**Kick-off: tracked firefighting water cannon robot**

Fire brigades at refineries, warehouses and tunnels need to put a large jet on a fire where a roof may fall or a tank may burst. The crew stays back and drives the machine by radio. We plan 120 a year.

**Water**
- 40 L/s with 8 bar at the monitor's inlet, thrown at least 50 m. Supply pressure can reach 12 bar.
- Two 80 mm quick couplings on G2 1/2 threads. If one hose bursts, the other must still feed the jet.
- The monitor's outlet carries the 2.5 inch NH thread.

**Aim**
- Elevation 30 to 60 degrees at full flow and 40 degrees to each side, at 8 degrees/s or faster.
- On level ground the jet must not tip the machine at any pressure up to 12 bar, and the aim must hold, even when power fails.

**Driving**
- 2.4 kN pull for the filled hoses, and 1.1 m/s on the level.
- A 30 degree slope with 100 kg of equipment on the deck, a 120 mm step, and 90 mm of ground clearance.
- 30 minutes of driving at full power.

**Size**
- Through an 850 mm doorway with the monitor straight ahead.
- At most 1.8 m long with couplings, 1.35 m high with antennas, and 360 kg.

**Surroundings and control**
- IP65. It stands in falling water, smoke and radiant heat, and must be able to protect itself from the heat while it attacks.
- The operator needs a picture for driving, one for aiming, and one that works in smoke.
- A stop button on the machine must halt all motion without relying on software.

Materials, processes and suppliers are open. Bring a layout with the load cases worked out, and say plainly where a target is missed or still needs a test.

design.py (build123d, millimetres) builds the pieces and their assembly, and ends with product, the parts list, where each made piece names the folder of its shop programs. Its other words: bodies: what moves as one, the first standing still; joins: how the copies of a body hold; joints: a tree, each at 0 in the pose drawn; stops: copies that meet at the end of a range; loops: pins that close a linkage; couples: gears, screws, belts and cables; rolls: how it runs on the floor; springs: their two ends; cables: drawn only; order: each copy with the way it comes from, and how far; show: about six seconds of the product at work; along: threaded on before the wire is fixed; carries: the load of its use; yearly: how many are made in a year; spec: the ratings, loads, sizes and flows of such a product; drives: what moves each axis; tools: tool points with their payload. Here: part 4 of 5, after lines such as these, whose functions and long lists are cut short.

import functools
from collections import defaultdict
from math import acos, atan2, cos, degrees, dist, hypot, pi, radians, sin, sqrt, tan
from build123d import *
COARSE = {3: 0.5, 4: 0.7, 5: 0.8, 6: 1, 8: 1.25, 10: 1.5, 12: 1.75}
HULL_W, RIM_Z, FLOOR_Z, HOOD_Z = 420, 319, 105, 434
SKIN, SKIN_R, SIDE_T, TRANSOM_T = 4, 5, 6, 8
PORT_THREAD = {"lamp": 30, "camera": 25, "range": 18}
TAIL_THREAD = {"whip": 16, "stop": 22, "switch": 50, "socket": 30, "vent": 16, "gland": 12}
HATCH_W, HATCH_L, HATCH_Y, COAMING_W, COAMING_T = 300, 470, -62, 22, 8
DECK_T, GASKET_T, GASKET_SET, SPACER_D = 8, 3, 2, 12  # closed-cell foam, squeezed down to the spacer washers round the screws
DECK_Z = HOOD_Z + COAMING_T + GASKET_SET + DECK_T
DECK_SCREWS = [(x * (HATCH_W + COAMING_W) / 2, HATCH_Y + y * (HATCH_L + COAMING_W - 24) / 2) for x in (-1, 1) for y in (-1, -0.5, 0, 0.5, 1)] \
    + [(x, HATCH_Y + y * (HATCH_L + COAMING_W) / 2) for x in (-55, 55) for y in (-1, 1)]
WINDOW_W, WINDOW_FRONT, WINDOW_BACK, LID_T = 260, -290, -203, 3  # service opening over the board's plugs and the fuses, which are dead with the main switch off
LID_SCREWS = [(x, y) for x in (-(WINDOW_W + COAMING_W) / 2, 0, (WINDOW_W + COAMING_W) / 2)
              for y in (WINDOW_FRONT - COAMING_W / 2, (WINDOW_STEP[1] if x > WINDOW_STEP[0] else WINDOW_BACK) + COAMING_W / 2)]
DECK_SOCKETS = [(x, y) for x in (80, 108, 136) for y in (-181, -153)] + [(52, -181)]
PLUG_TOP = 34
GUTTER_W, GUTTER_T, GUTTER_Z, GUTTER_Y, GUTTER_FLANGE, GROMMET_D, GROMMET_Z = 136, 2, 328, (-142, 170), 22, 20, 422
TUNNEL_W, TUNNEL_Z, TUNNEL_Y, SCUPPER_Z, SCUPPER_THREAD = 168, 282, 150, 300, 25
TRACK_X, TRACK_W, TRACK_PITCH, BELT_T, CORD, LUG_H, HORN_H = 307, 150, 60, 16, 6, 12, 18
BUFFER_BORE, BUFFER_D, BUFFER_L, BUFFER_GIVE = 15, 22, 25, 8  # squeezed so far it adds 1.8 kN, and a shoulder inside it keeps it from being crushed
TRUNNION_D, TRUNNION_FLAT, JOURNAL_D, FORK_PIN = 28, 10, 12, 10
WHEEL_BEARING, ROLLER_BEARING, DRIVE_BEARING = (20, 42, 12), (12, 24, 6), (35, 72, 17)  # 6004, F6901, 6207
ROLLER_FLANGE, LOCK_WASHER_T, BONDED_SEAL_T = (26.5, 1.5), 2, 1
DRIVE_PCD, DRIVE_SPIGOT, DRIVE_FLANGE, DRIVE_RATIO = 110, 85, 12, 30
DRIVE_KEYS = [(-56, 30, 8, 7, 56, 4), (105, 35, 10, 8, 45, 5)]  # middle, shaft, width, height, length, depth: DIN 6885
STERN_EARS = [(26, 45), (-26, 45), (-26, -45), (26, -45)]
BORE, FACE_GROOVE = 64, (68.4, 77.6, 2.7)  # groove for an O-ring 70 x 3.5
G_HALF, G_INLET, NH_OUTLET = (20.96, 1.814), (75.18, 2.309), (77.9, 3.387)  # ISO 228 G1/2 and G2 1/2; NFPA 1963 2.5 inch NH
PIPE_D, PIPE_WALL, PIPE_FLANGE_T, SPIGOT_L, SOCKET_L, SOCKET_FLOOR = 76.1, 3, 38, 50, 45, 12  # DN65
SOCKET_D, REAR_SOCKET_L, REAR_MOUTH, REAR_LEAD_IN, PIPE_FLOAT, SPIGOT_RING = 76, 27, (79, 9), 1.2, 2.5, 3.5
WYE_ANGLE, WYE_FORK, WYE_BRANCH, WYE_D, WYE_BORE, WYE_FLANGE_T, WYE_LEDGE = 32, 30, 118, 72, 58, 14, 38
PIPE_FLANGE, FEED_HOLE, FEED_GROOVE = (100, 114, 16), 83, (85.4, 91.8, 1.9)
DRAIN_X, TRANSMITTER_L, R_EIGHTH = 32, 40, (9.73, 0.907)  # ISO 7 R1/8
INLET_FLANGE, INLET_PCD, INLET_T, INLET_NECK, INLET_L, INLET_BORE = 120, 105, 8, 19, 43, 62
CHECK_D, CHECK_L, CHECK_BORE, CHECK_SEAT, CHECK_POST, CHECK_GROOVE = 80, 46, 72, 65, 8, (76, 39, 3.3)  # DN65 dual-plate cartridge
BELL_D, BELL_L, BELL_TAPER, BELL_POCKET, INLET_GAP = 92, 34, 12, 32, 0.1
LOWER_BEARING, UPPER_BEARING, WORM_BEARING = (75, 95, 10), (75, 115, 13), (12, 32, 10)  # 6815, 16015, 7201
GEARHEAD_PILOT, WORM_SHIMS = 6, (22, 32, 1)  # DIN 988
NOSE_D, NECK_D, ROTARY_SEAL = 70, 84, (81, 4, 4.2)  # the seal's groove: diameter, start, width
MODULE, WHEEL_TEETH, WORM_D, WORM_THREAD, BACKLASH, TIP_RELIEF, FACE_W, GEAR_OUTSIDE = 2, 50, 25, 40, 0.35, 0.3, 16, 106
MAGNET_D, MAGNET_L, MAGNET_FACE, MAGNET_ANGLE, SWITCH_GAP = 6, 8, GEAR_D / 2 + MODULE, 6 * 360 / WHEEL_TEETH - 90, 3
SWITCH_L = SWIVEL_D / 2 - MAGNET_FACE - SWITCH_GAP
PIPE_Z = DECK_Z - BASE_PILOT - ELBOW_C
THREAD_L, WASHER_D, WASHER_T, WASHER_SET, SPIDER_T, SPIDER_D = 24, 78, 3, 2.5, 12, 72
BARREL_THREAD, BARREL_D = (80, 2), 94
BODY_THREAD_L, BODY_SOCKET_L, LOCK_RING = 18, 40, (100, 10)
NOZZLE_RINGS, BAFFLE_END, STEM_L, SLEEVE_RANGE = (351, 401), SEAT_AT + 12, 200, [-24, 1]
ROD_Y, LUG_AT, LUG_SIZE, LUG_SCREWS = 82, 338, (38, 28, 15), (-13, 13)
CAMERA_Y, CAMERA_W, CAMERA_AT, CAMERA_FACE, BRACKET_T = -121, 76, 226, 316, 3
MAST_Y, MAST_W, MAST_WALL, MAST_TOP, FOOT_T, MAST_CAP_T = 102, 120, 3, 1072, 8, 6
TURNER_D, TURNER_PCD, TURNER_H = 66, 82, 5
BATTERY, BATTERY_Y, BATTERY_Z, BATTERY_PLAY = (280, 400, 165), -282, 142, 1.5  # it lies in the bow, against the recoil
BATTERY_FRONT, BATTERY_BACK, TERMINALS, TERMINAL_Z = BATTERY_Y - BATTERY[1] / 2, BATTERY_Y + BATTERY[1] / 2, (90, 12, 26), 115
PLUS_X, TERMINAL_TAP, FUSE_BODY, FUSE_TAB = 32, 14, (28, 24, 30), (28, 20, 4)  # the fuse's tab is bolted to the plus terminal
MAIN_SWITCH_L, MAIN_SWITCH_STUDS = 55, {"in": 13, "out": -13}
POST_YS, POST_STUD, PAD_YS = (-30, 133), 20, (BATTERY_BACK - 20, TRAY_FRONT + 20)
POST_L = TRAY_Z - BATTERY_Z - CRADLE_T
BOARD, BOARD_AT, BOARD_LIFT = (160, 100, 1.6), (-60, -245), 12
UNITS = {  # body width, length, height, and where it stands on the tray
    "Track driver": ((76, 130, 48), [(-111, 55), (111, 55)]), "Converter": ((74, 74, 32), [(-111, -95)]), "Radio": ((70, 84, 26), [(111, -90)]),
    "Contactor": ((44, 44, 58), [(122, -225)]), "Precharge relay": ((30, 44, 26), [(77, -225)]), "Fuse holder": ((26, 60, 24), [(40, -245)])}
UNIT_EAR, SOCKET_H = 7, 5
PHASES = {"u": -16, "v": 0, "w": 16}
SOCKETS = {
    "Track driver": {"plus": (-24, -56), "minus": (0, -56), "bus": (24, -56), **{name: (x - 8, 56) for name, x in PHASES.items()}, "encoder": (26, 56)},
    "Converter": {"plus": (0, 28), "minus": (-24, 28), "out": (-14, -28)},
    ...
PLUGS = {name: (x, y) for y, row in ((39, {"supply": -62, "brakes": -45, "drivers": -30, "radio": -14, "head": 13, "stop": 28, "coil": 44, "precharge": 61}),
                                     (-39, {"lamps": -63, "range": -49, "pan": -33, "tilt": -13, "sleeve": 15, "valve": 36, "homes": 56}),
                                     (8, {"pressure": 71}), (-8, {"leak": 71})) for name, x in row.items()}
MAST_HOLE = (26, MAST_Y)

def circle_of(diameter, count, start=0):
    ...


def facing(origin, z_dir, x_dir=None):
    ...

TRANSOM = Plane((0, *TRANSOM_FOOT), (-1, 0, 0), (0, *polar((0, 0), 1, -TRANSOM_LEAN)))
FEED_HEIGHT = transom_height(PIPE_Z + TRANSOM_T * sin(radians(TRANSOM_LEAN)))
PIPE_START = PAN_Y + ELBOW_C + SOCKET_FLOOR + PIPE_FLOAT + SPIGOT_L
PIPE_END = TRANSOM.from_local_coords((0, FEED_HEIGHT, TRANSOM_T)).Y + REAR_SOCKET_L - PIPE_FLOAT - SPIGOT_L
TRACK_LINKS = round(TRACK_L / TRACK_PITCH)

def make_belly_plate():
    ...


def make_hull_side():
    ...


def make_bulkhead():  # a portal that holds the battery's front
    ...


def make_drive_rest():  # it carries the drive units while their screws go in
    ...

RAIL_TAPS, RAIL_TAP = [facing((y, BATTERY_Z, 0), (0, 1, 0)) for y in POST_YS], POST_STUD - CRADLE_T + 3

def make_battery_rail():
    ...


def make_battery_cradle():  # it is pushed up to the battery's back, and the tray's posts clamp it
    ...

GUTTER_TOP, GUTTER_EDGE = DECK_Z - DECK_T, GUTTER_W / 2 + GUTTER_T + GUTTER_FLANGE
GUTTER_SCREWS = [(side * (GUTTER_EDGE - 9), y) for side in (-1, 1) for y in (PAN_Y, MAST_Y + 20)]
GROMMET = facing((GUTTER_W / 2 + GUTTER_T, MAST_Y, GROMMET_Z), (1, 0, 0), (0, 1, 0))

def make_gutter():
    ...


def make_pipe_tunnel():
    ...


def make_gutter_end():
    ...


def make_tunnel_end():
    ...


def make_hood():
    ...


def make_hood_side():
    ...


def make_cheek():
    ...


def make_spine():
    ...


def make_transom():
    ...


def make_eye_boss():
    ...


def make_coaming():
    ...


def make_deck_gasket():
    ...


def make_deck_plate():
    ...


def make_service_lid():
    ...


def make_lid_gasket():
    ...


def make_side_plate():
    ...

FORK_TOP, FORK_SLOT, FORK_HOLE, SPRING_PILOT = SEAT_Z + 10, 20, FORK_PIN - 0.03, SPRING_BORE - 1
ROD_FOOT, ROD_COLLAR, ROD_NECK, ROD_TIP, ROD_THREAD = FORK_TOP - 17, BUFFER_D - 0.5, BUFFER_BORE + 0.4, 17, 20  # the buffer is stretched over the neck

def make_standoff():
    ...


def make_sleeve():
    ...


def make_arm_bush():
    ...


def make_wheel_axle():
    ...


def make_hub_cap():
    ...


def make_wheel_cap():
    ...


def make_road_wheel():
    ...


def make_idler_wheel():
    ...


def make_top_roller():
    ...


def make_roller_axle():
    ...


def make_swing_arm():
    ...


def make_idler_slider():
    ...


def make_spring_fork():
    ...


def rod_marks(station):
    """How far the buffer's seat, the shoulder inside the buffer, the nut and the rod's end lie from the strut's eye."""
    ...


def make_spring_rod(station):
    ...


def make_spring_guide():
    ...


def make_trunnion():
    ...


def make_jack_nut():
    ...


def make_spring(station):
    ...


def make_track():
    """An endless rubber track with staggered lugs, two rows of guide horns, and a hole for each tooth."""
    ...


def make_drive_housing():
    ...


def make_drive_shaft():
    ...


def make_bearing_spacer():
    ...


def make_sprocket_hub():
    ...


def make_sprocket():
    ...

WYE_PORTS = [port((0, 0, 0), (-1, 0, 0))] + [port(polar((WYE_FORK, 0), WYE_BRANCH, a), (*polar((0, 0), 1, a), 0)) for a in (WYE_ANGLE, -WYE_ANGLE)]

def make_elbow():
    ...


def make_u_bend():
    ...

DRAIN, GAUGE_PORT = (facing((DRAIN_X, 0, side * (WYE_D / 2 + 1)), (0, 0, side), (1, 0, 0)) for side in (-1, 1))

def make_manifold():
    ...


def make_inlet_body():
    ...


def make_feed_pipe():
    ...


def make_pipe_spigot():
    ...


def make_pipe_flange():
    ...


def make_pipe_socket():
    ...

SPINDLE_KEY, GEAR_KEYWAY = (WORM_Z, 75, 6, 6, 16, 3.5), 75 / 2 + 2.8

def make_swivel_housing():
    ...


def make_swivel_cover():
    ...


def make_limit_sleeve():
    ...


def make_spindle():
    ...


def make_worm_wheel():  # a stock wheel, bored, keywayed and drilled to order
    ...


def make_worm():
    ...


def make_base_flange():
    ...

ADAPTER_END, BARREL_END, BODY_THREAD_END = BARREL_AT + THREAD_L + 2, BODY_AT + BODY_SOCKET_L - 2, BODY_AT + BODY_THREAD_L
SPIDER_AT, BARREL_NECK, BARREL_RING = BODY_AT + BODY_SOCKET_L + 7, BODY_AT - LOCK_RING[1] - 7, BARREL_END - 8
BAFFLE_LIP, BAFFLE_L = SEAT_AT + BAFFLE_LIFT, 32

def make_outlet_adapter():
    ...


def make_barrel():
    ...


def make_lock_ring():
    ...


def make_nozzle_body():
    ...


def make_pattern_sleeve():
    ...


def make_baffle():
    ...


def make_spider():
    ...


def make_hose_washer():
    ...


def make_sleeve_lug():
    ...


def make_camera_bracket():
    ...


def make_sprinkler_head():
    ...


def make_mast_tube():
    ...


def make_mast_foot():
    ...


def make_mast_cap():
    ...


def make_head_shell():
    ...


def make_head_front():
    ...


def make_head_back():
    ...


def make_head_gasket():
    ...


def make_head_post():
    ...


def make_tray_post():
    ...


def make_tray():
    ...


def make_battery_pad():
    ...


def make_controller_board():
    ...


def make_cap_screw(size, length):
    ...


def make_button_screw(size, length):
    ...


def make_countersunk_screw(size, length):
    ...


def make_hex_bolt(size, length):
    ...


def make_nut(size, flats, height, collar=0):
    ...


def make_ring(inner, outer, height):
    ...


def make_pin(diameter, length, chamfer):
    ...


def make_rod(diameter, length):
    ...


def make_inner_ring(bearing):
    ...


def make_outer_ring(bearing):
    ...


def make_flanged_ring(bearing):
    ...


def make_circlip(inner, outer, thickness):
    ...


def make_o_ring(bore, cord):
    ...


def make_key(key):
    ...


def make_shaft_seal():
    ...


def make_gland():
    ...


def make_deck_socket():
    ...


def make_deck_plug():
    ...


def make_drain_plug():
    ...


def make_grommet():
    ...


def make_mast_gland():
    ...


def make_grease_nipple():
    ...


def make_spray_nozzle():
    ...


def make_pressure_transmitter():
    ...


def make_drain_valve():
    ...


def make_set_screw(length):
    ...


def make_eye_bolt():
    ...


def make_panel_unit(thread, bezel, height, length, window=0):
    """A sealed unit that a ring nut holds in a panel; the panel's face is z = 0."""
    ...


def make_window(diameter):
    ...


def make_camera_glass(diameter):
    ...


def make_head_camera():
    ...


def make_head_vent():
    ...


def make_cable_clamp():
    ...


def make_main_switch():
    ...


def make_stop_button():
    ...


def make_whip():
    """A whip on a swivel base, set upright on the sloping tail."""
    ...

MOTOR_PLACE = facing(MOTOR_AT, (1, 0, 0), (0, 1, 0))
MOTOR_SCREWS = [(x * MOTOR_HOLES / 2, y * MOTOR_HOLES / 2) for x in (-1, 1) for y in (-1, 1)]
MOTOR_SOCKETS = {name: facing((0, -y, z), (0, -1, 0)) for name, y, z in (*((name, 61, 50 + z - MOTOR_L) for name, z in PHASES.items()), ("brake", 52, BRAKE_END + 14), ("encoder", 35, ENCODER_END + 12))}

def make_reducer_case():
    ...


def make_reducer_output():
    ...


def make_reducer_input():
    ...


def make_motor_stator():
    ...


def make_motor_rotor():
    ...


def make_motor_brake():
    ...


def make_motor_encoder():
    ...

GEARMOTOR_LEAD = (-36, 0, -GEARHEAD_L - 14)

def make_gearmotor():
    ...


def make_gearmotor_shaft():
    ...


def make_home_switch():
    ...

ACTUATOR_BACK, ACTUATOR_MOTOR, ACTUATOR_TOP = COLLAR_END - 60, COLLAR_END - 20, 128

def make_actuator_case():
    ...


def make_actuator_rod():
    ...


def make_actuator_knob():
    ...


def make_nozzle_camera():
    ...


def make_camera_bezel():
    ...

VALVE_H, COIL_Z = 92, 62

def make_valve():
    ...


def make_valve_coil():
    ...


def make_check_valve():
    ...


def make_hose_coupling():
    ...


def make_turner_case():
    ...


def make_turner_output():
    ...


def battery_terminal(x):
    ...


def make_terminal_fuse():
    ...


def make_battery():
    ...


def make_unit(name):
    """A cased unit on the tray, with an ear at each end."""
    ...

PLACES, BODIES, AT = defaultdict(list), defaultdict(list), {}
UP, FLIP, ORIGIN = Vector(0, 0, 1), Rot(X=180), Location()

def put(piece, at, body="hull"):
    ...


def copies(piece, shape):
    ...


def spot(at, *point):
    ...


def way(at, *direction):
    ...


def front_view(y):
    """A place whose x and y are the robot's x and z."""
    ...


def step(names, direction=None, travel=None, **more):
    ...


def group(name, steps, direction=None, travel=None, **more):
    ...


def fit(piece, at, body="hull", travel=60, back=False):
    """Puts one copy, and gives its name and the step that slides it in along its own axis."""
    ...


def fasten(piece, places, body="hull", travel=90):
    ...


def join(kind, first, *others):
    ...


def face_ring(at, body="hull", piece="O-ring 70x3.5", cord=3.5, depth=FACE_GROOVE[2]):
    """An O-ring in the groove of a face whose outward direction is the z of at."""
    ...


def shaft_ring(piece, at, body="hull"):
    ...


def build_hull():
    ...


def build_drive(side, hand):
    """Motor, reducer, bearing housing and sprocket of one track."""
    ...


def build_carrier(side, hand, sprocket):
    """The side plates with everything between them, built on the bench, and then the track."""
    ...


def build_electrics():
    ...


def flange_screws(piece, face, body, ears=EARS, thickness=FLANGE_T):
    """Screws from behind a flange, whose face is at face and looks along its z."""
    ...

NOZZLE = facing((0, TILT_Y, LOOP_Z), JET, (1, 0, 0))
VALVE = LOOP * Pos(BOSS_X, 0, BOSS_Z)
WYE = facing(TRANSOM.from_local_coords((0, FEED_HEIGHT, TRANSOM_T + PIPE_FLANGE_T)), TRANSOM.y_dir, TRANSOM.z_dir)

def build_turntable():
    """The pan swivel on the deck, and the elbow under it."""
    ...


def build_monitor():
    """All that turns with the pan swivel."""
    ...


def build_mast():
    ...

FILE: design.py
def build_deck():
    """The deck is plugged in while it hangs over the hatch, and is screwed down before the monitor goes on."""
    gutter, end, grommet = put("Gutter", ORIGIN), put("Gutter end", front_view(GUTTER_Y[0])), put("Grommet", GROMMET)
    join("weld", gutter, end)
    join("snap", grommet, gutter)
    steps = [step(put("Deck plate", Pos(Z=DECK_Z - DECK_T))), fasten("Deck socket", [Pos(x, y, DECK_Z) for x, y in DECK_SOCKETS]), fasten("Mast gland", [Pos(*MAST_HOLE, DECK_Z)]), *build_turntable(), *build_mast(),
             *group("gutter", [step(gutter), step(end, (0, -1, 0), 30), step(grommet, way(GROMMET), 20)], -UP, 140), fasten("Cap screw M4x8", [Pos(x, y, GUTTER_TOP - GUTTER_T) * FLIP for x, y in GUTTER_SCREWS])]
    return [fit("Deck gasket", Pos(Z=HOOD_Z + COAMING_T))[1], fasten("Spacer washer", [Pos(x, y, HOOD_Z + COAMING_T) for x, y in DECK_SCREWS]), *group("deck", steps, UP, 200),
            *(step(put("Button screw M6x16", Pos(x, y, DECK_Z)), path=[UP * 300, (8 * x, 0, 0)]) for x, y in DECK_SCREWS),
            fit("Lid gasket", Pos(Z=DECK_Z))[1], fasten("Spacer washer", [Pos(x, y, DECK_Z) for x, y in LID_SCREWS]),
            fit("Service lid", Pos(Z=DECK_Z + GASKET_SET))[1], fasten("Button screw M6x12", [Pos(x, y, DECK_Z + GASKET_SET + LID_T) for x, y in LID_SCREWS]),
            fasten("Deck plug", [Pos(x, y, DECK_Z) for x, y in DECK_SOCKETS], travel=40)]


def build_inlets():
    run = facing((0, PIPE_START, PIPE_Z), (0, 1, 0), (0, 0, 1))
    ends = [run * Pos(Z=-SPIGOT_L), run * Pos(Z=PIPE_END - PIPE_START + SPIGOT_L) * FLIP]
    pipe, spigots = put("Feed pipe", run), [fit("Pipe spigot", at, travel=20, back=True) for at in ends]
    flange, face = TRANSOM.location * Pos(0, FEED_HEIGHT, TRANSOM_T), WYE * WYE_PORTS[0].location
    join("weld", pipe, *(name for name, _ in spigots))  # TIG
    steps = [*group("feed", [step(pipe), *(on for _, on in spigots), *(shaft_ring("O-ring 70x3.5", at * Pos(Z=SPIGOT_RING + 2.35)) for at in ends)], (0, 1, 0), 650),
             face_ring(flange, piece="O-ring 86x2.5", cord=2.5, depth=FEED_GROOVE[2]) | {"from": (0, 1, 0), "travel": 60}, step(put("Pipe flange", flange), (0, 1, 0), 60),
             *group("manifold", [step(put("Manifold", WYE)), face_ring(face)], TRANSOM.z_dir, 40), flange_screws("Cap screw M8x60", face, "hull", STERN_EARS, WYE_FLANGE_T) | {"travel": 62},
             fit("Drain valve", WYE * DRAIN * Pos(Z=1), travel=30)[1], fit("Pressure transmitter", WYE * GAUGE_PORT * Pos(Z=1), travel=30)[1]]
    for k, plane in enumerate(WYE_PORTS[1:]):
        at = WYE * plane.location * Pos(Z=INLET_GAP)
        valve = WYE * plane.location * Pos(Z=-BELL_POCKET) * Rot(Z=90)  # its post stands upright
        steps += group(f"check valve {k + 1}", [step(put("Check valve", valve)), shaft_ring("O-ring 76x2.5", valve * Pos(Z=CHECK_GROOVE[1] + CHECK_GROOVE[2] / 2))], way(at), 50)
        steps += group(f"inlet {k + 1}", [step(put("Inlet body", at)), face_ring(at * FLIP, piece="O-ring 86x2.5", cord=2.5, depth=FEED_GROOVE[2])], way(at), 40)
        steps += [fasten("Cap screw M6x20", [at * Pos(x, y, INLET_T) for x, y in circle_of(INLET_PCD, 4, 45)]),
                  step([put("Hose coupling", at * Pos(Z=INLET_NECK)), put("Coupling gasket", at * Pos(Z=INLET_L + WASHER_SET - WASHER_T))], way(at), 50)]
    return steps


def build_robot():
    steps = build_hull()
    for side, hand in ((-1, "right"), (1, "left")):
        more, sprocket = build_drive(side, hand)
        steps += more + build_carrier(side, hand, sprocket)
    return steps + build_electrics() + build_deck() + build_monitor() + build_inlets()


ORDER = build_robot()


# ---------------------------------------------------------------- wiring
# 48 V rail: battery (51.2 V, 150 A peak), fuse 160 A on its terminal, main switch, fuse 125 A, contactor, two track drivers (50 A, 100 A peak in the phases, 70 A from the rail); 16 mm2.
# The main switch on the tail isolates the battery: turned off and locked, it leaves all that stands on the tray dead.
# The precharge relay ("precharge") fills the drivers through 47 ohm, 1.1 A at most. The contactor ("coil") closes once they report 90% of the battery's voltage,
# and its mirror contact, in the same cable, tells the board if it has welded.
# The charging socket goes to the protected charging port of the battery's BMS. The breather lets the hull's air and the cells' gas out.
# 24 V rail: main switch, fuse 15 A, converter (20 A), controller board (9.5 A, 11.5 A peak; plug and main fuse 15 A); 2.5 mm2. The H-bridges limit their own current, and each other branch has its fuse on the board.
# Track motors: three cores of 16 mm2 from their driver, encoders to its "encoder" socket; CAN and safe torque off from the board's "drivers"; brakes (1 A each) on "brakes".
# Pan motor (2.5 A, limited to 3.5), tilt motor (2 A, 2.8) and sleeve actuator (0.6 A, 0.9): one 6 A H-bridge each on the board, encoders in the same cables; home switches on "homes".
# Head turner (0.5 A, own driver) and gas sensor: 24 V and CAN from "head". Sprinkler valve and lamps: low-side switches. Range, pressure and leak sensors: analogue inputs.
# Cameras take their power from the radio, which takes 24 V and CAN from the board.
# The lines from the monitor's encoders and the sleeve's potentiometer are filtered and clamped on the board, and bear 24 V.
# The stop button has two contacts, and the microcontroller can bridge neither. One feeds the coils of contactor and precharge relay, the brakes, the head turner and the H-bridges' wake inputs.
# The other feeds the track drivers' safe torque off, and the relay on the board through which the H-bridges have their supply.
# Controller and encoders stay on, and keep the aim's count.
# A tilt sensor on the board measures the slope: facing up 5 degrees or more, the controller keeps the jet above 48 degrees to the hull until the tracks next move.

CABLES = []
BEND, LOOP_LEVEL = 3.4, 422  # radius of a bend in diameters; height of the leads under the deck
GREY, POWER, SIGNAL = "light grey plastic", "orange plastic", "black rubber"


def cable(diameter, finish, start, *rest):
    """From socket to socket through points. A place is on the hull unless it is given as (body, place)."""
    marks = [mark if isinstance(mark, tuple) and isinstance(mark[0], str) else ("hull", mark) for mark in (start, *rest)]
    through = [[body, spot(at), way(at) * (-1 if k == len(marks) - 1 else 1)] if isinstance(at, Location) else [body, Vector(at)] for k, (body, at) in enumerate(marks)]
    CABLES.append({"d": diameter, "finish": finish, "through": through})


def on_unit(name, terminal, copy=1):
    return AT[f"{name}-{copy}"] * Pos(*SOCKETS[name][terminal], UNITS[name][0][2] + SOCKET_H)


def on_board(plug):
    return AT["Controller board-1"] * Pos(*PLUGS[plug], BOARD[2])


def on_battery(x):
    return AT["Battery-1"] * battery_terminal(x)


def on_main_switch(stud):
    return AT["Main switch-1"] * Pos(0, MAIN_SWITCH_STUDS[stud], -MAIN_SWITCH_L) * FLIP


def behind(copy, length):
    return AT[copy] * Pos(Z=-length) * FLIP


def over(at, height):
    return spot(at, 0, 0, height)


def bends(diameter, corners):
    """The places where a cable enters and leaves the bend at each inner corner."""
    marks = []
    for before, here, after in zip(corners, corners[1:], corners[2:]):
        into, out = (here - before).normalized(), (after - here).normalized()
        run = BEND * diameter * tan(radians(into.get_angle(out)) / 2)
        marks += [facing(here - into * run, into), facing(here + out * run, out)]
    return marks


def laid(diameter, finish, start, lead_out, corners, lead_in, end):
    """A cable in straight runs from corner to corner; it leaves and enters its sockets by these lengths."""
    cable(diameter, finish, start, *bends(diameter, [spot(start), over(start, lead_out), *map(Vector, corners), over(end, lead_in), spot(end)]), end)


def up_to(socket_at, level):
    return level - spot(socket_at).Z


def jumper(diameter, finish, start, end, level, *via):
    """A cable between two sockets that look up, which runs at this level."""
    laid(diameter, finish, start, up_to(start, level), [(*point, level) for point in via], up_to(end, level), end)


def service_loop(start, end, lane):
    """The corners of a loop from under the deck into the nose and back, which lets the deck be lifted 300."""
    level, turn, out, x = max(spot(end).Z + 20, 346 + 2 * lane), -400 - 6 * lane, LOOP_LEVEL - 6 * (lane % 2), start.X + 12 * (lane % 2)
    back = [(spot(end).X, turn, level)] if spot(end).Y < BOARD_AT[1] + BOARD[1] / 2 else [(178 + 2.5 * lane, turn, level), (178 + 2.5 * lane, spot(end).Y - 20, level + 10)]
    return [Vector(point) for point in ((start.X, start.Y, out), (x, -370, out), (x, turn, 405), *back, over(end, up_to(end, level)), spot(end))]


def wire_power():
    fuse, contactor, relay, converter = (functools.partial(on_unit, name) for name in ("Fuse holder", "Contactor", "Precharge relay", "Converter"))
    low, plus = BATTERY_Z + TERMINAL_Z, AT["Terminal fuse-1"] * Pos(FUSE_TAB[0], 0, FUSE_BODY[2])
    laid(8, POWER, plus, 35, [(110, 10, 280), (162, 160, 290)], 76, on_main_switch("in"))
    laid(8, POWER, on_main_switch("out"), 62, [(176, 185, 305), (178, -275, 300), (178, -275, 390)], up_to(fuse("in"), 390), fuse("in"))
    jumper(8, POWER, fuse("out"), contactor("in"), 409)
    jumper(8, POWER, contactor("right"), on_unit("Track driver", "plus", 1), 409, (10, -154), (-135, -154))
    jumper(8, POWER, contactor("left"), on_unit("Track driver", "plus", 2), 409)
    jumper(3, POWER, fuse("out"), relay("in"), 362)
    jumper(3, POWER, relay("out"), contactor("right"), 394)
    for copy, side in ((1, -1), (2, 1)):
        end = on_unit("Track driver", "minus", copy)
        laid(8, SIGNAL, on_battery(side * 16), 100, [(side * 165, 30, low), (side * 165, 30, 399)], up_to(end, 399), end)
    laid(4, SIGNAL, on_battery(-32), 70, [(-165, 0, low), (-165, -50, low), (-165, -50, 372)], up_to(converter("minus"), 372), converter("minus"))
    laid(8, POWER, behind("Charging socket-1", 40), 70, [(165, 250, 285), (165, 70, low)], 140, on_battery(0))
    jumper(4, POWER, fuse("branch"), converter("plus"), 376, (20, -168), (-110, -168))
    jumper(6, POWER, converter("out"), on_board("supply"), 378)


def wire_drives():
    for copy, side in ((1, -1), (2, 1)):
        driver, motor = functools.partial(on_unit, "Track driver", copy=copy), {name: AT[f"Track motor stator-{copy}"] * at for name, at in MOTOR_SOCKETS.items()}
        for phase, terminal in zip(PHASES, list(PHASES)[::side]):
            x, y = spot(driver(phase)).X + side * 12, spot(motor[terminal]).Y
            laid(8, POWER, driver(phase), 30, [(x, 170, 400), (x, 170, 256), (x, y, 256), (side * 28, y, 256)], 55, motor[terminal])
        x = spot(driver("encoder")).X + side * 10
        laid(5, SIGNAL, driver("encoder"), 22, [(x, 155, 392), (x, 155, 262), (side * 65, 167, 225)], 44, motor["encoder"])
        laid(5, SIGNAL, on_board("brakes"), 30, [(side * 30 - 105, -158, 355), (side * 193, -150, 355), (side * 193, -90, 325), (side * 193, 150, 320), (side * 175, 194, 243), (side * 52, 194, 243)], 40, motor["brake"])
        jumper(5, SIGNAL, on_board("drivers"), driver("bus"), 392, *([(-84, -100)] if side < 0 else [(0, -160), (135, -140)]))
    laid(5, SIGNAL, on_board("stop"), 20, [(-25, -158, 345), (184, -158, 335), (184, 230, 320), (184, 400, 275)], 38, behind("Stop button-1", 45))
    jumper(4, SIGNAL, on_board("coil"), on_unit("Contactor", "coil"), 399, (10, -255), (100, -255))
    jumper(4, SIGNAL, on_board("precharge"), on_unit("Precharge relay", "coil"), 364)


def wire_sensors():
    radio, probe = functools.partial(on_unit, "Radio"), AT["Leak sensor-1"] * Pos(Z=12)
    jumper(5, SIGNAL, on_board("radio"), radio("bus"), 368, (-40, -151), (70, -151))
    laid(5, SIGNAL, radio("right whip"), 33, [(80, -150, 382), (-190, -150, 386), (-190, 230, 335)], 35, behind("Whip-1", 18))
    laid(5, SIGNAL, radio("left whip"), 25, [(195, -20, 370), (195, 230, 335)], 35, behind("Whip-2", 18))
    for name, length, end in (("Lamp-1", 45, on_board("lamps")), ("Lamp-2", 45, on_board("lamps")), ("Range sensor-1", 42, on_board("range"))):
        laid(4, SIGNAL, behind(name, length), 25, [(spot(end).X, -365, 340)], up_to(end, 340), end)
    laid(5, SIGNAL, behind("Nose camera-1", 42), 25, [(156, -365, 342), (156, -150, 362)], 20, radio("nose"))
    laid(4, SIGNAL, probe, up_to(probe, 321.5), [(0, -180, 321.5), (-12, -225, 352)], 28, on_board("leak"))
    gauge, gland, end = facing(spot(AT["Pressure transmitter-1"], 0, 0, TRANSMITTER_L - 4) + Vector(5, 0, 0), (1, 0, 0)), AT["Cable gland-1"], on_board("pressure")
    laid(5, SIGNAL, gauge, 65, [over(gland, 40), over(gland, -50), (100, 470, 280), (100, 420, 285), (156, 380, 285), (156, 230, 328), (156, -168, 328), (40, -168, 345)], 22, end)


def wire_mast():
    """The head's two leads are torsion cables, and twist freely down to the gland at the mast's foot. The clamp holds the turner's own lead."""
    top, foot = Pos(0, MAST_Y, MAST_TOP), Vector(*MAST_HOLE, DECK_Z)
    turning = [[("head", behind(name, length)), ("head", facing(spot(top, x, 0, 24), -UP)), facing(spot(top, x, 0, -75), -UP)] for name, length, x in (("Head camera-1", 55, -3), ("Gas sensor-1", 35, 3))]
    held = [facing(spot(AT["Cable clamp-1"], 0, z, 15), -UP) for z in (29, -29)]
    runs = [(turning[0], on_unit("Radio", "head")), (turning[1], on_board("head")), ([top * Pos(24, 0, -70) * FLIP, *held], on_board("head"))]
    for k, ((marks, end), (x, y)) in enumerate(zip(runs, circle_of(7, 3, -120))):
        gland, outside = foot + Vector(x, y, 0), Vector(102 + 7 * k, MAST_Y + y, GROMMET_Z + x)
        corners = [gland, Vector(gland.X, gland.Y, outside.Z), outside, *service_loop(Vector(146 + 7 * k, -100, 0), end, 7 + k)]
        cable(5, SIGNAL, *marks, facing(gland + UP * 36, -UP), *bends(5, corners), end)


def wire_monitor():
    """The grey cables that loop from the monitor to the plugs on the deck, and their leads under it."""
    def swinging(body, *points):
        return [(body, point) for point in points]

    def lead(copy):
        return AT[copy] * facing(GEARMOTOR_LEAD, (-1, 0, 0))

    def tail(copy):
        return AT[copy] * Pos(Z=22)

    runs = [  # deck socket, plug, and the way from the monitor
        (6, on_board("pan"), [lead("Pan gearmotor-1"), (-137, -110, 492), (-132, -195, 486), (-100, -258, 484), (-48, -275, 494), (12, -236, 518)]),
        (0, on_board("tilt"), swinging("pan", lead("Tilt gearmotor-1"), (-189, -297, 707), (-196, -310, 669), (-165, -356, 643), (-118, -381, 625), (-68, -380, 601), (-12, -372, 545), (58, -300, 540), (80, -225, 522))),
        (2, on_board("valve"), swinging("pan", VALVE * facing((-78, 0, COIL_Z - 22), -UP), (-226, -60, 655), (-215, -45, 590), (-185, -75, 540), (-165, -140, 524), (-147, -198, 505),
                                        (-108, -262, 493), (-45, -290, 506), (24, -286, 532), (92, -226, 522))),
        (5, on_board("sleeve"), [*swinging("tilt", NOZZLE * Pos(0, ROD_Y, ACTUATOR_BACK) * FLIP, (28, -345, 762), (68, -290, 715), (84, -272, 655)),
                                 *swinging("pan", (78, -322, 602), (72, -345, 550), (88, -308, 516), (112, -258, 535), (130, -200, 530))]),
        (4, on_unit("Radio", "aim"), [*swinging("tilt", NOZZLE * Pos(0, CAMERA_Y, CAMERA_AT) * FLIP, (0, -425, 590), (-12, -365, 580)),
                                      *swinging("pan", (-56, -340, 556), (-62, -346, 508), (-10, -345, 498), (48, -312, 540), (104, -272, 562), (140, -222, 530))]),
        (1, on_board("homes"), [tail("Home switch-1"), (14, -208, 502), (56, -196, 520)]),
        (3, on_board("homes"), swinging("pan", tail("Home switch-2"), (-96, -293, 495), (-60, -312, 500), (-22, -312, 535), (56, -286, 550), (88, -205, 540)))]
    for k, end, marks in runs:
        plug, under = AT[f"Deck plug-{k + 1}"] * Pos(Z=PLUG_TOP), behind(f"Deck socket-{k + 1}", DECK_T)
        cable(6.5, GREY, *marks, plug)
        cable(5, SIGNAL, under, *bends(5, [spot(under), *service_loop(spot(under), end, k)]), end)


wire_power()
wire_drives()
wire_sensors()
wire_mast()
wire_monitor()

if __name__ == "__main__":
    assembly = Compound(children=[
        *copies("Belly plate", make_belly_plate()),  # Belly plate
        *copies("Hull side", make_hull_side()),  # Hull side
        *copies("Bulkhead", make_bulkhead()),  # Bulkhead
        *copies("Drive rest", make_drive_rest()),  # Drive rest
        *copies("Battery rail", make_battery_rail()),  # Battery rail
        *copies("Battery cradle", make_battery_cradle()),  # Battery cradle
        *copies("Pipe tunnel", make_pipe_tunnel()),  # Pipe tunnel
        *copies("Tunnel end", make_tunnel_end()),  # Tunnel end
        *copies("Gutter", make_gutter()),  # Gutter
        *copies("Gutter end", make_gutter_end()),  # Gutter end
        *copies("Hood", make_hood()),  # Hood
        *copies("Hood side", make_hood_side()),  # Hood side
        *copies("Cheek", make_cheek()),  # Cheek
        *copies("Spine", make_spine()),  # Spine
        *copies("Transom", make_transom()),  # Transom
        *copies("Coaming", make_coaming()),  # Coaming
        *copies("Eye boss", make_eye_boss()),  # Eye boss
        *copies("Deck gasket", make_deck_gasket()),  # Deck gasket
        *copies("Deck plate", make_deck_plate()),  # Deck plate
        *copies("Lid gasket", make_lid_gasket()),  # Lid gasket
        *copies("Service lid", make_service_lid()),  # Service lid
        *copies("Side plate", make_side_plate()),  # Side plate
        *copies("Standoff", make_standoff()),  # Standoff
        *copies("Sleeve", make_sleeve()),  # Sleeve
        *copies("Swing arm", make_swing_arm()),  # Swing arm
        *copies("Arm bush", make_arm_bush()),  # Arm bush
        *copies("Wheel axle", make_wheel_axle()),  # Wheel axle
        *copies("Road wheel", make_road_wheel()),  # Road wheel
        *copies("Front wheel", make_road_wheel()),  # Front wheel
        *copies("Idler wheel", make_idler_wheel()),  # Idler wheel
        *copies("Hub cap", make_hub_cap()),  # Hub cap
        *copies("Wheel cap", make_wheel_cap()),  # Wheel cap
        *copies("Idler slider", make_idler_slider()),  # Idler slider
        *copies("Jack nut", make_jack_nut()),  # Jack nut
        *copies("Top roller", make_top_roller()),  # Top roller
        *copies("Roller axle", make_roller_axle()),  # Roller axle
        *copies("Spring fork", make_spring_fork()),  # Spring fork
        *copies("Spring rod", make_spring_rod("middle")),  # Spring rod
        *copies("Corner rod", make_spring_rod("corner")),  # Corner rod
        *copies("Spring guide", make_spring_guide()),  # Spring guide
        *copies("Trunnion", make_trunnion()),  # Trunnion
        *copies("Spring", make_spring("middle")),  # Spring
        *copies("Corner spring", make_spring("corner")),  # Corner spring
        *copies("Drive housing", make_drive_housing()),  # Drive housing
        *copies("Drive shaft", make_drive_shaft()),  # Drive shaft
        *copies("Bearing spacer", make_bearing_spacer()),  # Bearing spacer
        *copies("Sprocket hub", make_sprocket_hub()),  # Sprocket hub
        *copies("Sprocket", make_sprocket()),  # Sprocket
        *copies("Elbow", make_elbow()),  # Elbow
        *copies("U-bend", make_u_bend()),  # U-bend
        *copies("Manifold", make_manifold()),  # Manifold
        *copies("Inlet body", make_inlet_body()),  # Inlet body
        *copies("Feed pipe", make_feed_pipe()),  # Feed pipe
        *copies("Pipe spigot", make_pipe_spigot()),  # Pipe spigot
        *copies("Pipe flange", make_pipe_flange()),  # Pipe flange
        *copies("Pipe socket", make_pipe_socket()),  # Pipe socket
        *copies("Base flange", make_base_flange()),  # Base flange
        *copies("Swivel housing", make_swivel_housing()),  # Swivel housing
        *copies("Swivel cover", make_swivel_cover()),  # Swivel cover
        *copies("Limit sleeve", make_limit_sleeve()),  # Limit sleeve
        *copies("Spindle", make_spindle()),  # Spindle
        *copies("Worm", make_worm()),  # Worm
        *copies("Outlet adapter", make_outlet_adapter()),  # Outlet adapter
        *copies("Barrel", make_barrel()),  # Barrel
        *copies("Lock ring", make_lock_ring()),  # Lock ring
        *copies("Nozzle body", make_nozzle_body()),  # Nozzle body
        *copies("Pattern sleeve", make_pattern_sleeve()),  # Pattern sleeve
        *copies("Baffle", make_baffle()),  # Baffle
        *copies("Spider", make_spider()),  # Spider
        *copies("Hose washer", make_hose_washer()),  # Hose washer
        *copies("Sleeve lug", make_sleeve_lug()),  # Sleeve lug
        *copies("Camera bracket", make_camera_bracket()),  # Camera bracket
        *copies("Sprinkler head", make_sprinkler_head()),  # Sprinkler head
        *copies("Mast tube", make_mast_tube()),  # Mast tube
        *copies("Mast foot", make_mast_foot()),  # Mast foot
        *copies("Mast cap", make_mast_cap()),  # Mast cap
        *copies("Head shell", make_head_shell()),  # Head shell
        *copies("Head front", make_head_front()),  # Head front
        *copies("Head back", make_head_back()),  # Head back
        *copies("Head gasket", make_head_gasket()),  # Head gasket
        *copies("Head post", make_head_post()),  # Head post
        *copies("Tray post", make_tray_post()),  # Tray post
        *copies("Tray", make_tray()),  # Tray
        *copies("Battery pad", make_battery_pad()),  # Battery pad
        *copies("Controller board", make_controller_board()),  # Controller board
        *copies("Track", make_track()),  # Track
        *copies("Bump buffer", make_ring(BUFFER_BORE, BUFFER_D, BUFFER_L)),  # Bump buffer
        *copies("Worm wheel", make_worm_wheel()),  # Worm wheel
        *copies("Reducer case", make_reducer_case()),  # Reducer case
        *copies("Reducer output", make_reducer_output()),  # Reducer output
        *copies("Reducer input", make_reducer_input()),  # Reducer input
        *copies("Track motor stator", make_motor_stator()),  # Track motor stator
        *copies("Track motor rotor", make_motor_rotor()),  # Track motor rotor
        *copies("Track motor brake", make_motor_brake()),  # Track motor brake
        *copies("Track motor encoder", make_motor_encoder()),  # Track motor encoder
        *copies("Pan gearmotor", make_gearmotor()),  # Pan gearmotor
        *copies("Pan gearmotor shaft", make_gearmotor_shaft()),  # Pan gearmotor shaft
        *copies("Tilt gearmotor", make_gearmotor()),  # Tilt gearmotor
        *copies("Tilt gearmotor shaft", make_gearmotor_shaft()),  # Tilt gearmotor shaft
        *copies("Sleeve actuator", make_actuator_case()),  # Sleeve actuator
        *copies("Sleeve actuator rod", make_actuator_rod()),  # Sleeve actuator rod
        *copies("Sleeve actuator knob", make_actuator_knob()),  # Sleeve actuator knob
        *copies("Head turner", make_turner_case()),  # Head turner
        *copies("Head turner output", make_turner_output()),  # Head turner output
        *copies("Home switch", make_home_switch()),  # Home switch
        *copies("Sprinkler valve", make_valve()),  # Sprinkler valve
        *copies("Sprinkler valve coil", make_valve_coil()),  # Sprinkler valve coil
        *copies("Check valve", make_check_valve()),  # Check valve
        *copies("Hose coupling", make_hose_coupling()),  # Hose coupling
        *copies("Coupling gasket", make_ring(BORE, 78, WASHER_T)),  # Coupling gasket
        *copies("Main switch", make_main_switch()),  # Main switch
        *copies("Lamp", make_panel_unit(PORT_THREAD["lamp"], 40, 5, 45, 30)),  # Lamp
        *copies("Lamp lens", make_window(30)),  # Lamp lens
        *copies("Nose camera", make_panel_unit(PORT_THREAD["camera"], 31, 4, 42, 20)),  # Nose camera
        *copies("Nose camera glass", make_window(20)),  # Nose camera glass
        *copies("Range sensor", make_panel_unit(PORT_THREAD["range"], 24, 14, 42, 14)),  # Range sensor
        *copies("Whip", make_whip()),  # Whip
        *copies("Stop button", make_stop_button()),  # Stop button
        *copies("Charging socket", make_panel_unit(TAIL_THREAD["socket"], 42, 18, 40)),  # Charging socket
        *copies("Head camera", make_head_camera()),  # Head camera
        *copies("Head camera window", make_window(42)),  # Head camera window
        *copies("Gas sensor", make_panel_unit(30, 40, 22, 35, 24)),  # Gas sensor
        *copies("Head vent", make_head_vent()),  # Head vent
        *copies("Nozzle camera", make_nozzle_camera()),  # Nozzle camera
        *copies("Nozzle camera bezel", make_camera_bezel()),  # Nozzle camera bezel
        *copies("Nozzle camera glass", make_camera_glass(46)),  # Nozzle camera glass
        *copies("Battery", make_battery()),  # Battery
        *copies("Terminal fuse", make_terminal_fuse()),  # Terminal fuse
        *copies("Track driver", make_unit("Track driver")),  # Track driver
        *copies("Converter", make_unit("Converter")),  # Converter
        *copies("Radio", make_unit("Radio")),  # Radio
        *copies("Contactor", make_unit("Contactor")),  # Contactor
        *copies("Precharge relay", make_unit("Precharge relay")),  # Precharge relay
        *copies("Fuse holder", make_unit("Fuse holder")),  # Fuse holder
        *copies("Towing eye", make_eye_bolt()),  # Towing eye
        *copies("Breather", make_panel_unit(TAIL_THREAD["vent"], 22, 8, 22)),  # Breather
        *copies("Leak sensor", make_pin(30, 12, 1)),  # Leak sensor
        *copies("Grommet", make_grommet()),  # Grommet
        *copies("Drain plug", make_drain_plug()),  # Drain plug
        *copies("Scupper valve", make_panel_unit(SCUPPER_THREAD, 31, 8, 22, 20)),  # Scupper valve
        *copies("Drain valve", make_drain_valve()),  # Drain valve
        *copies("Pressure transmitter", make_pressure_transmitter()),  # Pressure transmitter
        *copies("Spray nozzle", make_spray_nozzle()),  # Spray nozzle
        *copies("Grease nipple", make_grease_nipple()),  # Grease nipple
        *copies("Mast gland", make_mast_gland()),  # Mast gland
        *copies("Cable clamp", make_cable_clamp()),  # Cable clamp
        *copies("Set screw M6x8", make_set_screw(8)),  # Set screw M6x8
        *copies("Spacer washer", make_ring(6.4, SPACER_D, GASKET_SET)),  # Spacer washer
        *copies("Shim pack", make_ring(*WORM_SHIMS)),  # Shim pack
        *copies("Bonded seal 8", make_ring(8.7, 14, BONDED_SEAL_T)),  # Bonded seal 8
        *copies("Locking washer 8", make_ring(8.7, 13.5, LOCK_WASHER_T)),  # Locking washer 8
        *copies("Locking washer 10", make_ring(10.7, 16.6, LOCK_WASHER_T)),  # Locking washer 10
        *copies("Cable gland", make_gland()),  # Cable gland
        *copies("Deck socket", make_deck_socket()),  # Deck socket
        *copies("Deck plug", make_deck_plug()),  # Deck plug
        *copies("Bearing 6004 inner ring", make_inner_ring(WHEEL_BEARING)),  # Bearing 6004 inner ring
        *copies("Bearing 6004 outer ring", make_outer_ring(WHEEL_BEARING)),  # Bearing 6004 outer ring
        *copies("Bearing 7201 inner ring", make_inner_ring(WORM_BEARING)),  # Bearing 7201 inner ring
        *copies("Bearing 7201 outer ring", make_outer_ring(WORM_BEARING)),  # Bearing 7201 outer ring
        *copies("Bearing 6207 inner ring", make_inner_ring(DRIVE_BEARING)),  # Bearing 6207 inner ring
        *copies("Bearing 6207 outer ring", make_outer_ring(DRIVE_BEARING)),  # Bearing 6207 outer ring

        *copies("Bearing 6815 inner ring", make_inner_ring(LOWER_BEARING)),  # Bearing 6815 inner ring
        *copies("Bearing 6815 outer ring", make_outer_ring(LOWER_BEARING)),  # Bearing 6815 outer ring
        *copies("Bearing 16015 inner ring", make_inner_ring(UPPER_BEARING)),  # Bearing 16015 inner ring
        *copies("Bearing 16015 outer ring", make_outer_ring(UPPER_BEARING)),  # Bearing 16015 outer ring
        *copies("Bearing F6901 inner ring", make_inner_ring(ROLLER_BEARING)),  # Bearing F6901 inner ring
        *copies("Bearing F6901 outer ring", make_flanged_ring(ROLLER_BEARING)),  # Bearing F6901 outer ring
        *copies("Shaft seal", make_shaft_seal()),  # Shaft seal
        *copies("Rotary seal", make_ring(NOSE_D, ROTARY_SEAL[0], ROTARY_SEAL[2] - 0.2)),  # Rotary seal
        *copies("Circlip 35", make_circlip(33, 41, 1.5)),  # Circlip 35
        *copies("Circlip 42", make_circlip(37, 44.5, 1.75)),  # Circlip 42
        *copies("Circlip 72", make_circlip(64, 75, 2.5)),  # Circlip 72
        *copies("Circlip 75", make_circlip(72, 81, 2.5)),  # Circlip 75
        *copies("Key 8x7x56", make_key(DRIVE_KEYS[0])),  # Key 8x7x56
        *copies("Key 10x8x45", make_key(DRIVE_KEYS[1])),  # Key 10x8x45
        *copies("Key 6x6x16", make_key(SPINDLE_KEY)),  # Key 6x6x16
        *copies("O-ring 9.5x1.5", make_o_ring(9.5, 1.5)),  # O-ring 9.5x1.5
        *copies("O-ring 10x2", make_o_ring(10, 2)),  # O-ring 10x2
        *copies("O-ring 16x2", make_o_ring(16, 2)),  # O-ring 16x2
        *copies("O-ring 70x3.5", make_o_ring(70, 3.5)),  # O-ring 70x3.5
        *copies("O-ring 76x2.5", make_o_ring(76, 2.5)),  # O-ring 76x2.5
        *copies("O-ring 80x2.5", make_o_ring(80, 2.5)),  # O-ring 80x2.5
        *copies("O-ring 86x2.5", make_o_ring(86, 2.5)),  # O-ring 86x2.5
        *copies("O-ring 98x3.5", make_o_ring(98, 3.5)),  # O-ring 98x3.5
        *copies("O-ring 123x2.5", make_o_ring(123, 2.5)),  # O-ring 123x2.5
        *copies("O-ring 150x2.5", make_o_ring(150, 2.5)),  # O-ring 150x2.5
        *copies("Magnet", make_pin(MAGNET_D, MAGNET_L, 0.2)),  # Magnet
        *copies("Fork pin", make_pin(FORK_PIN, 30, 1)),  # Fork pin
        *copies("Board standoff", make_ring(3, 4.2, BOARD_LIFT)),  # Board standoff
        *copies("Baffle stem", make_rod(12, STEM_L)),  # Baffle stem
        *copies("Washer 6", make_ring(6.4, 18, 1.6)),  # Washer 6
        *copies("Washer 8", make_ring(8.4, 16, 1.6)),  # Washer 8
        *copies("Lock nut M8", make_nut(8, 13, 6.8, 2.7)),  # Lock nut M8
        *copies("Lock nut M10", make_nut(10, 16, 8.4, 3)),  # Lock nut M10
        *copies("Lock nut M12", make_nut(12, 18, 10.8, 3.6)),  # Lock nut M12
        *copies("Thin nut M10", make_nut(10, 16, 5)),  # Thin nut M10
        *copies("Thin nut M12", make_nut(12, 18, 6)),  # Thin nut M12
        *copies("Ring nut M12", make_nut(12, 15, 4)),  # Ring nut M12
        *copies("Ring nut M16", make_nut(16, 20, 5)),  # Ring nut M16
        *copies("Ring nut M18", make_nut(18, 22, 5)),  # Ring nut M18
        *copies("Ring nut M20", make_nut(20, 25, 5)),  # Ring nut M20
        *copies("Ring nut M22", make_nut(22, 27, 5)),  # Ring nut M22
        *copies("Ring nut M25", make_nut(25, 30, 5)),  # Ring nut M25
        *copies("Ring nut M30", make_nut(30, 35, 5)),  # Ring nut M30
        *copies("Ring nut M50", make_nut(50, 56, 5)),  # Ring nut M50
        *copies("Button screw M5x10", make_button_screw(5, 10)),  # Button screw M5x10
        *copies("Button screw M5x16", make_button_screw(5, 16)),  # Button screw M5x16
        *copies("Button screw M6x12", make_button_screw(6, 12)),  # Button screw M6x12
        *copies("Button screw M6x16", make_button_screw(6, 16)),  # Button screw M6x16
        *copies("Cap screw M3x6", make_cap_screw(3, 6)),  # Cap screw M3x6
        *copies("Cap screw M4x8", make_cap_screw(4, 8)),  # Cap screw M4x8
        *copies("Cap screw M4x65", make_cap_screw(4, 65)),  # Cap screw M4x65
        *copies("Cap screw M5x12", make_cap_screw(5, 12)),  # Cap screw M5x12
        *copies("Cap screw M5x16", make_cap_screw(5, 16)),  # Cap screw M5x16
        *copies("Cap screw M5x20", make_cap_screw(5, 20)),  # Cap screw M5x20
        *copies("Cap screw M5x30", make_cap_screw(5, 30)),  # Cap screw M5x30
        *copies("Cap screw M6x14", make_cap_screw(6, 14)),  # Cap screw M6x14
        *copies("Cap screw M6x20", make_cap_screw(6, 20)),  # Cap screw M6x20
        *copies("Cap screw M8x16", make_cap_screw(8, 16)),  # Cap screw M8x16
        *copies("Cap screw M8x20", make_cap_screw(8, 20)),  # Cap screw M8x20
        *copies("Cap screw M8x25", make_cap_screw(8, 25)),  # Cap screw M8x25
        *copies("Cap screw M8x35", make_cap_screw(8, 35)),  # Cap screw M8x35
        *copies("Cap screw M8x40", make_cap_screw(8, 40)),  # Cap screw M8x40
        *copies("Cap screw M8x60", make_cap_screw(8, 60)),  # Cap screw M8x60
        *copies("Cap screw M12x25", make_cap_screw(12, 25)),  # Cap screw M12x25
        *copies("Countersunk screw M4x10", make_countersunk_screw(4, 10)),  # Countersunk screw M4x10
        *copies("Countersunk screw M5x16", make_countersunk_screw(5, 16)),  # Countersunk screw M5x16
        *copies("Countersunk screw M6x14", make_countersunk_screw(6, 14)),  # Countersunk screw M6x14
        *copies("Hex bolt M8x25", make_hex_bolt(8, 25)),  # Hex bolt M8x25
        *copies("Hex bolt M10x20", make_hex_bolt(10, 20)),  # Hex bolt M10x20
        *copies("Hex bolt M10x25", make_hex_bolt(10, 25)),  # Hex bolt M10x25
        *copies("Hex bolt M10x70", make_hex_bolt(10, 70)),  # Hex bolt M10x70
        *copies("Hex bolt M10x80", make_hex_bolt(10, 80)),  # Hex bolt M10x80
        *copies("Hex bolt M10x100", make_hex_bolt(10, 100)),  # Hex bolt M10x100
    ])

STAINLESS, HARD_STAINLESS, STEEL, ALLOY, BRONZE = "stainless steel 304", "stainless steel 420", "structural steel S355", "alloy steel 42CrMo4", "phosphor bronze"
MILD_STEEL, CARBON_STEEL, SHEET_ALLOY, FOAM = "mild steel S235", "steel C45", "aluminium 5052-H32", "foam"
ALUMINIUM, EXTRUSION, CASTING, ACETAL, EPDM = "aluminium 6061-T6", "aluminium 6063-T6", "aluminium A356", "acetal (POM)", "rubber EPDM"
RED, TUB_PAINT, BLACK, ANODISED, BRIGHT, RUBBER = "#d2160c paint", "#77645a paint", "black paint", "black anodised", "stainless steel", "black rubber"
REDUCER = "right-angle bevel planetary reducer 30:1, hollow shaft 30"
TRACK_MOTOR = "brushless servo motor 48 V 2 kW 3000 rpm with spring brake and encoder"
GEARMOTOR = "DC motor 24 V 60 W with planetary gearhead {}:1 and encoder, IP67"
ACTUATOR = "linear actuator 24 V 15 W, 500 N, stroke 25, with override knob"
TURNER = "hollow rotary actuator 24 V 10 W with encoder and flange seal, IP65"
COUPLING = "fire hose quick coupling 80 mm, G2-1/2 female, with gasket"
SOLENOID = "solenoid valve G1/2, 24 V 8 W, IP67"
LAMP, SMALL_CAMERA = "LED lamp M30, 24 V 6 W", "camera M25, 24 V 2 W"
HEAD_CAMERA_UNIT, AIM_CAMERA = "thermal camera M50 with germanium window, 24 V 5 W", "aiming camera in a sealed case, 24 V 5 W"


def made(folder, material, finish, **more):
    return {"folder": folder, "material": material, "finish": finish, **more}


def bought(name, finish, grams, **more):
    return {"bought": name, "finish": finish, "grams": grams, **more}


def standard(name):
    return {"bought": name, "material": STAINLESS, "finish": BRIGHT}


def thread(size, at, depth, pitch=None, male=False):
    return {"male": male, "d": size, "pitch": pitch or COARSE[size], "from": spot(at), "to": spot(at, 0, 0, -depth)}


def panel(name, finish, grams, size):
    return bought(name, finish, grams, threads=[thread(size, ORIGIN, 18, 1.5, True)])


def ring_nut(size, height=5):
    return {"bought": f"ring nut M{size} x 1.5", "material": STAINLESS, "finish": BRIGHT, "threads": [thread(size, Pos(Z=height), height, 1.5)]}


def clip(name):
    return {"bought": name, "material": "stainless spring steel 301", "finish": BRIGHT, "flexible": True}


def rod_threads(station):
    return [thread(12, Pos(Z=FORK_TOP - 3), FORK_TOP - 3 - ROD_FOOT, male=True), thread(12, Pos(Z=rod_marks(station)[-1]), ROD_THREAD, male=True)]


product = {
    "name": "Tracked firefighting robot with water monitor",
    "yearly": 120,
    "pieces": {
        "Belly plate": made("belly_plate", STAINLESS, TUB_PAINT),
        "Hull side": made("hull_side", STAINLESS, TUB_PAINT),
        "Bulkhead": made("bulkhead", STAINLESS, TUB_PAINT),
        "Drive rest": made("drive_rest", STAINLESS, TUB_PAINT),
        "Battery rail": made("battery_rail", STAINLESS, TUB_PAINT, threads=[thread(8, at, RAIL_TAP) for at in RAIL_TAPS]),
        "Battery cradle": made("battery_cradle", STAINLESS, BRIGHT),
        "Pipe tunnel": made("pipe_tunnel", STAINLESS, TUB_PAINT),
        "Tunnel end": made("tunnel_end", STAINLESS, TUB_PAINT),
        "Gutter": made("gutter", SHEET_ALLOY, "aluminium"),
        "Gutter end": made("gutter_end", SHEET_ALLOY, "aluminium"),
        "Hood": made("hood", STAINLESS, RED),
        "Hood side": made("hood_side", STAINLESS, RED),
        "Cheek": made("cheek", STAINLESS, RED),
        "Spine": made("spine", STAINLESS, RED),
        "Transom": made("transom", STAINLESS, RED),
        "Coaming": made("coaming", STAINLESS, RED),
        "Eye boss": made("eye_boss", STAINLESS, TUB_PAINT),
        "Deck gasket": made("deck_gasket", FOAM, RUBBER),
        "Deck plate": made("deck_plate", STAINLESS, RED),
        "Lid gasket": made("lid_gasket", FOAM, RUBBER),
        "Service lid": made("service_lid", STAINLESS, RED),
        "Side plate": made("side_plate", STEEL, BLACK),
        "Standoff": made("standoff", STEEL, BLACK),
        "Sleeve": made("sleeve", STAINLESS, BRIGHT),
        "Swing arm": made("swing_arm", STEEL, BLACK),
        "Arm bush": made("arm_bush", BRONZE, BRONZE),
        "Wheel axle": made("wheel_axle", STAINLESS, BRIGHT),
        "Road wheel": made("road_wheel", ALUMINIUM, ANODISED),
        "Front wheel": made("road_wheel", ALUMINIUM, "aluminium"),
        "Idler wheel": made("idler_wheel", ALUMINIUM, ANODISED),
        "Hub cap": made("hub_cap", ALUMINIUM, "dark grey anodised"),
        "Wheel cap": made("wheel_cap", ALUMINIUM, "dark grey anodised"),
        "Idler slider": made("idler_slider", STEEL, BLACK),
        "Jack nut": made("jack_nut", STAINLESS, BRIGHT),
        "Top roller": made("top_roller", ACETAL, "black plastic"),
        "Roller axle": made("roller_axle", STAINLESS, BRIGHT),
        "Spring fork": made("spring_fork", STEEL, BLACK, threads=[thread(12, Pos(Z=FORK_TOP), FORK_TOP - FORK_SLOT)]),
        "Spring rod": made("spring_rod", STAINLESS, BRIGHT, threads=rod_threads("middle")),
        "Corner rod": made("corner_rod", STAINLESS, BRIGHT, threads=rod_threads("corner")),
        "Spring guide": made("spring_guide", BRONZE, BRONZE),
        "Trunnion": made("trunnion", STAINLESS, BRIGHT),
        "Spring": made("spring", "spring steel", "dark grey paint"),
        "Corner spring": made("corner_spring", "spring steel", "dark grey paint"),
        "Drive housing": made("drive_housing", STEEL, BLACK),
        "Drive shaft": made("drive_shaft", ALLOY, "blackened steel"),
        "Bearing spacer": made("bearing_spacer", STEEL, "blackened steel"),
        "Sprocket hub": made("sprocket_hub", STEEL, BLACK),
        "Sprocket": made("sprocket", CARBON_STEEL, BLACK),
        "Elbow": made("elbow", CASTING, RED),
        "U-bend": made("u_bend", CASTING, RED),
        "Manifold": made("manifold", CASTING, RED),
        "Inlet body": made("inlet_body", ALUMINIUM, RED),
        "Feed pipe": made("feed_pipe", STAINLESS, BRIGHT),
        "Pipe spigot": made("pipe_spigot", STAINLESS, BRIGHT),
        "Pipe flange": made("pipe_flange", ALUMINIUM, RED),
        "Pipe socket": made("pipe_socket", ALUMINIUM, "aluminium"),
        "Base flange": made("base_flange", ALUMINIUM, RED),
        "Swivel housing": made("swivel_housing", ALUMINIUM, RED),
        "Swivel cover": made("swivel_cover", ALUMINIUM, RED),
        "Limit sleeve": made("limit_sleeve", STAINLESS, BRIGHT),
        "Spindle": made("spindle", STAINLESS, RED),
        "Worm": made("worm", HARD_STAINLESS, BRIGHT),
        "Outlet adapter": made("outlet_adapter", ALUMINIUM, ANODISED, threads=[thread(NH_OUTLET[0], Pos(Z=ADAPTER_END), THREAD_L - 2, NH_OUTLET[1], True)]),
        "Barrel": made("barrel", ALUMINIUM, ANODISED, threads=[thread(NH_OUTLET[0], Pos(Z=ADAPTER_END - 3), THREAD_L - 1, NH_OUTLET[1]), thread(BARREL_THREAD[0], Pos(Z=BODY_THREAD_END), BODY_THREAD_END - BARREL_NECK - 4, BARREL_THREAD[1], True)]),
        "Lock ring": made("lock_ring", ALUMINIUM, ANODISED, threads=[thread(BARREL_THREAD[0], Pos(Z=LOCK_RING[1]), LOCK_RING[1], BARREL_THREAD[1])]),
        "Nozzle body": made("nozzle_body", ALUMINIUM, ANODISED, threads=[thread(BARREL_THREAD[0], Pos(Z=BODY_THREAD_END), BODY_THREAD_L, BARREL_THREAD[1])]),
        "Pattern sleeve": made("pattern_sleeve", ALUMINIUM, ANODISED),
        "Baffle": made("baffle", ALUMINIUM, ANODISED, threads=[thread(12, Pos(Z=BAFFLE_END), BAFFLE_L)]),
        "Spider": made("spider", STAINLESS, BRIGHT, threads=[thread(12, Pos(Z=SPIDER_T), SPIDER_T)]),
        "Hose washer": made("hose_washer", EPDM, RUBBER),
        "Sleeve lug": made("sleeve_lug", ALUMINIUM, ANODISED),
        "Camera bracket": made("camera_bracket", STAINLESS, BLACK),
        "Sprinkler head": made("sprinkler_head", ALUMINIUM, ANODISED, threads=[thread(G_HALF[0], Pos(Z=-3), 11, G_HALF[1], True)]),
        "Mast tube": made("mast_tube", MILD_STEEL, BLACK),
        "Mast foot": made("mast_foot", MILD_STEEL, BLACK),
        "Mast cap": made("mast_cap", MILD_STEEL, BLACK),
        "Head shell": made("head_shell", EXTRUSION, ANODISED),
        "Head front": made("head_front", ALUMINIUM, ANODISED),
        "Head back": made("head_back", ALUMINIUM, ANODISED),
        "Head gasket": made("head_gasket", EPDM, RUBBER),
        "Head post": made("head_post", ALUMINIUM, "aluminium"),
        "Tray post": made("tray_post", STAINLESS, BRIGHT, threads=[thread(8, Pos(Z=-2), POST_STUD - 2, male=True), thread(6, Pos(Z=POST_L), 14)]),
        "Tray": made("tray", SHEET_ALLOY, "aluminium"),
        "Battery pad": made("battery_pad", FOAM, RUBBER),
        "Controller board": made("controller_board", "FR4", "green plastic"),
        "Track": bought(f"rubber track {TRACK_W} x {TRACK_PITCH} x {TRACK_LINKS}, flame-retardant, with steel cores and cords", "#262626 rubber", 17500, material="rubber CR"),
        "Bump buffer": bought(f"hollow rubber bump stop {BUFFER_BORE} x {BUFFER_D} x {BUFFER_L}, 90 Shore A", RUBBER, 6, material="rubber NBR"),
        "Worm wheel": bought(f"throated worm wheel, module {MODULE}, {WHEEL_TEETH} teeth, CuSn12", BRONZE, 520, material=BRONZE),
        "Reducer case": bought(REDUCER, "grey paint", 6100, threads=[*(thread(8, Pos(x, y, -SIDE_T), 18) for x, y in circle_of(DRIVE_PCD, 6)), *(thread(8, MOTOR_PLACE * Pos(*hole) * FLIP, 18) for hole in MOTOR_SCREWS)]),
        "Reducer output": bought(REDUCER, BRIGHT, 1000),
        "Reducer input": bought(REDUCER, BRIGHT, 520),
        "Track motor stator": bought(TRACK_MOTOR, BLACK, 5000),
        "Track motor rotor": bought(TRACK_MOTOR, BRIGHT, 2300),
        "Track motor brake": bought(TRACK_MOTOR, "zinc steel", 1300),
        "Track motor encoder": bought(TRACK_MOTOR, "red plastic", 150),
        "Pan gearmotor": bought(GEARMOTOR.format(15), BLACK, 1350),
        "Pan gearmotor shaft": bought(GEARMOTOR.format(15), BRIGHT, 32),
        "Tilt gearmotor": bought(GEARMOTOR.format(36), BLACK, 1350),
        "Tilt gearmotor shaft": bought(GEARMOTOR.format(36), BRIGHT, 32),
        "Sleeve actuator": bought(ACTUATOR, BLACK, 520),
        "Sleeve actuator rod": bought(ACTUATOR, BRIGHT, 70, threads=[thread(8, Pos(Z=LUG_AT + LUG_SIZE[2] + 11), LUG_SIZE[2] + 11, male=True)]),
        "Sleeve actuator knob": bought(ACTUATOR, "yellow plastic", 12),
        "Head turner": bought(TURNER, BLACK, 620),
        "Head turner output": bought(TURNER, BRIGHT, 180, threads=[thread(20, Pos(Z=TURNER_H + 13), 13, 1.5, True)]),
        "Home switch": bought("Hall proximity switch M8, 24 V", BRIGHT, 20, threads=[thread(8, ORIGIN, SWITCH_L, 1, True)]),
        "Sprinkler valve": bought(SOLENOID, BRIGHT, 480, material=STAINLESS, threads=[thread(G_HALF[0], ORIGIN, 13, G_HALF[1], True), thread(G_HALF[0], Pos(Z=VALVE_H), 16, G_HALF[1])]),
        "Sprinkler valve coil": bought(SOLENOID, "black plastic", 160),
        "Check valve": bought(f"dual-plate check valve cartridge DN65, PN16, {CHECK_D} x {CHECK_L}", BRIGHT, 460, material=STAINLESS),
        "Hose coupling": bought(COUPLING, ANODISED, 1100, material=ALUMINIUM, threads=[thread(G_INLET[0], FLIP, 22, G_INLET[1])]),
        "Coupling gasket": bought(COUPLING, RUBBER, 6, material=EPDM),
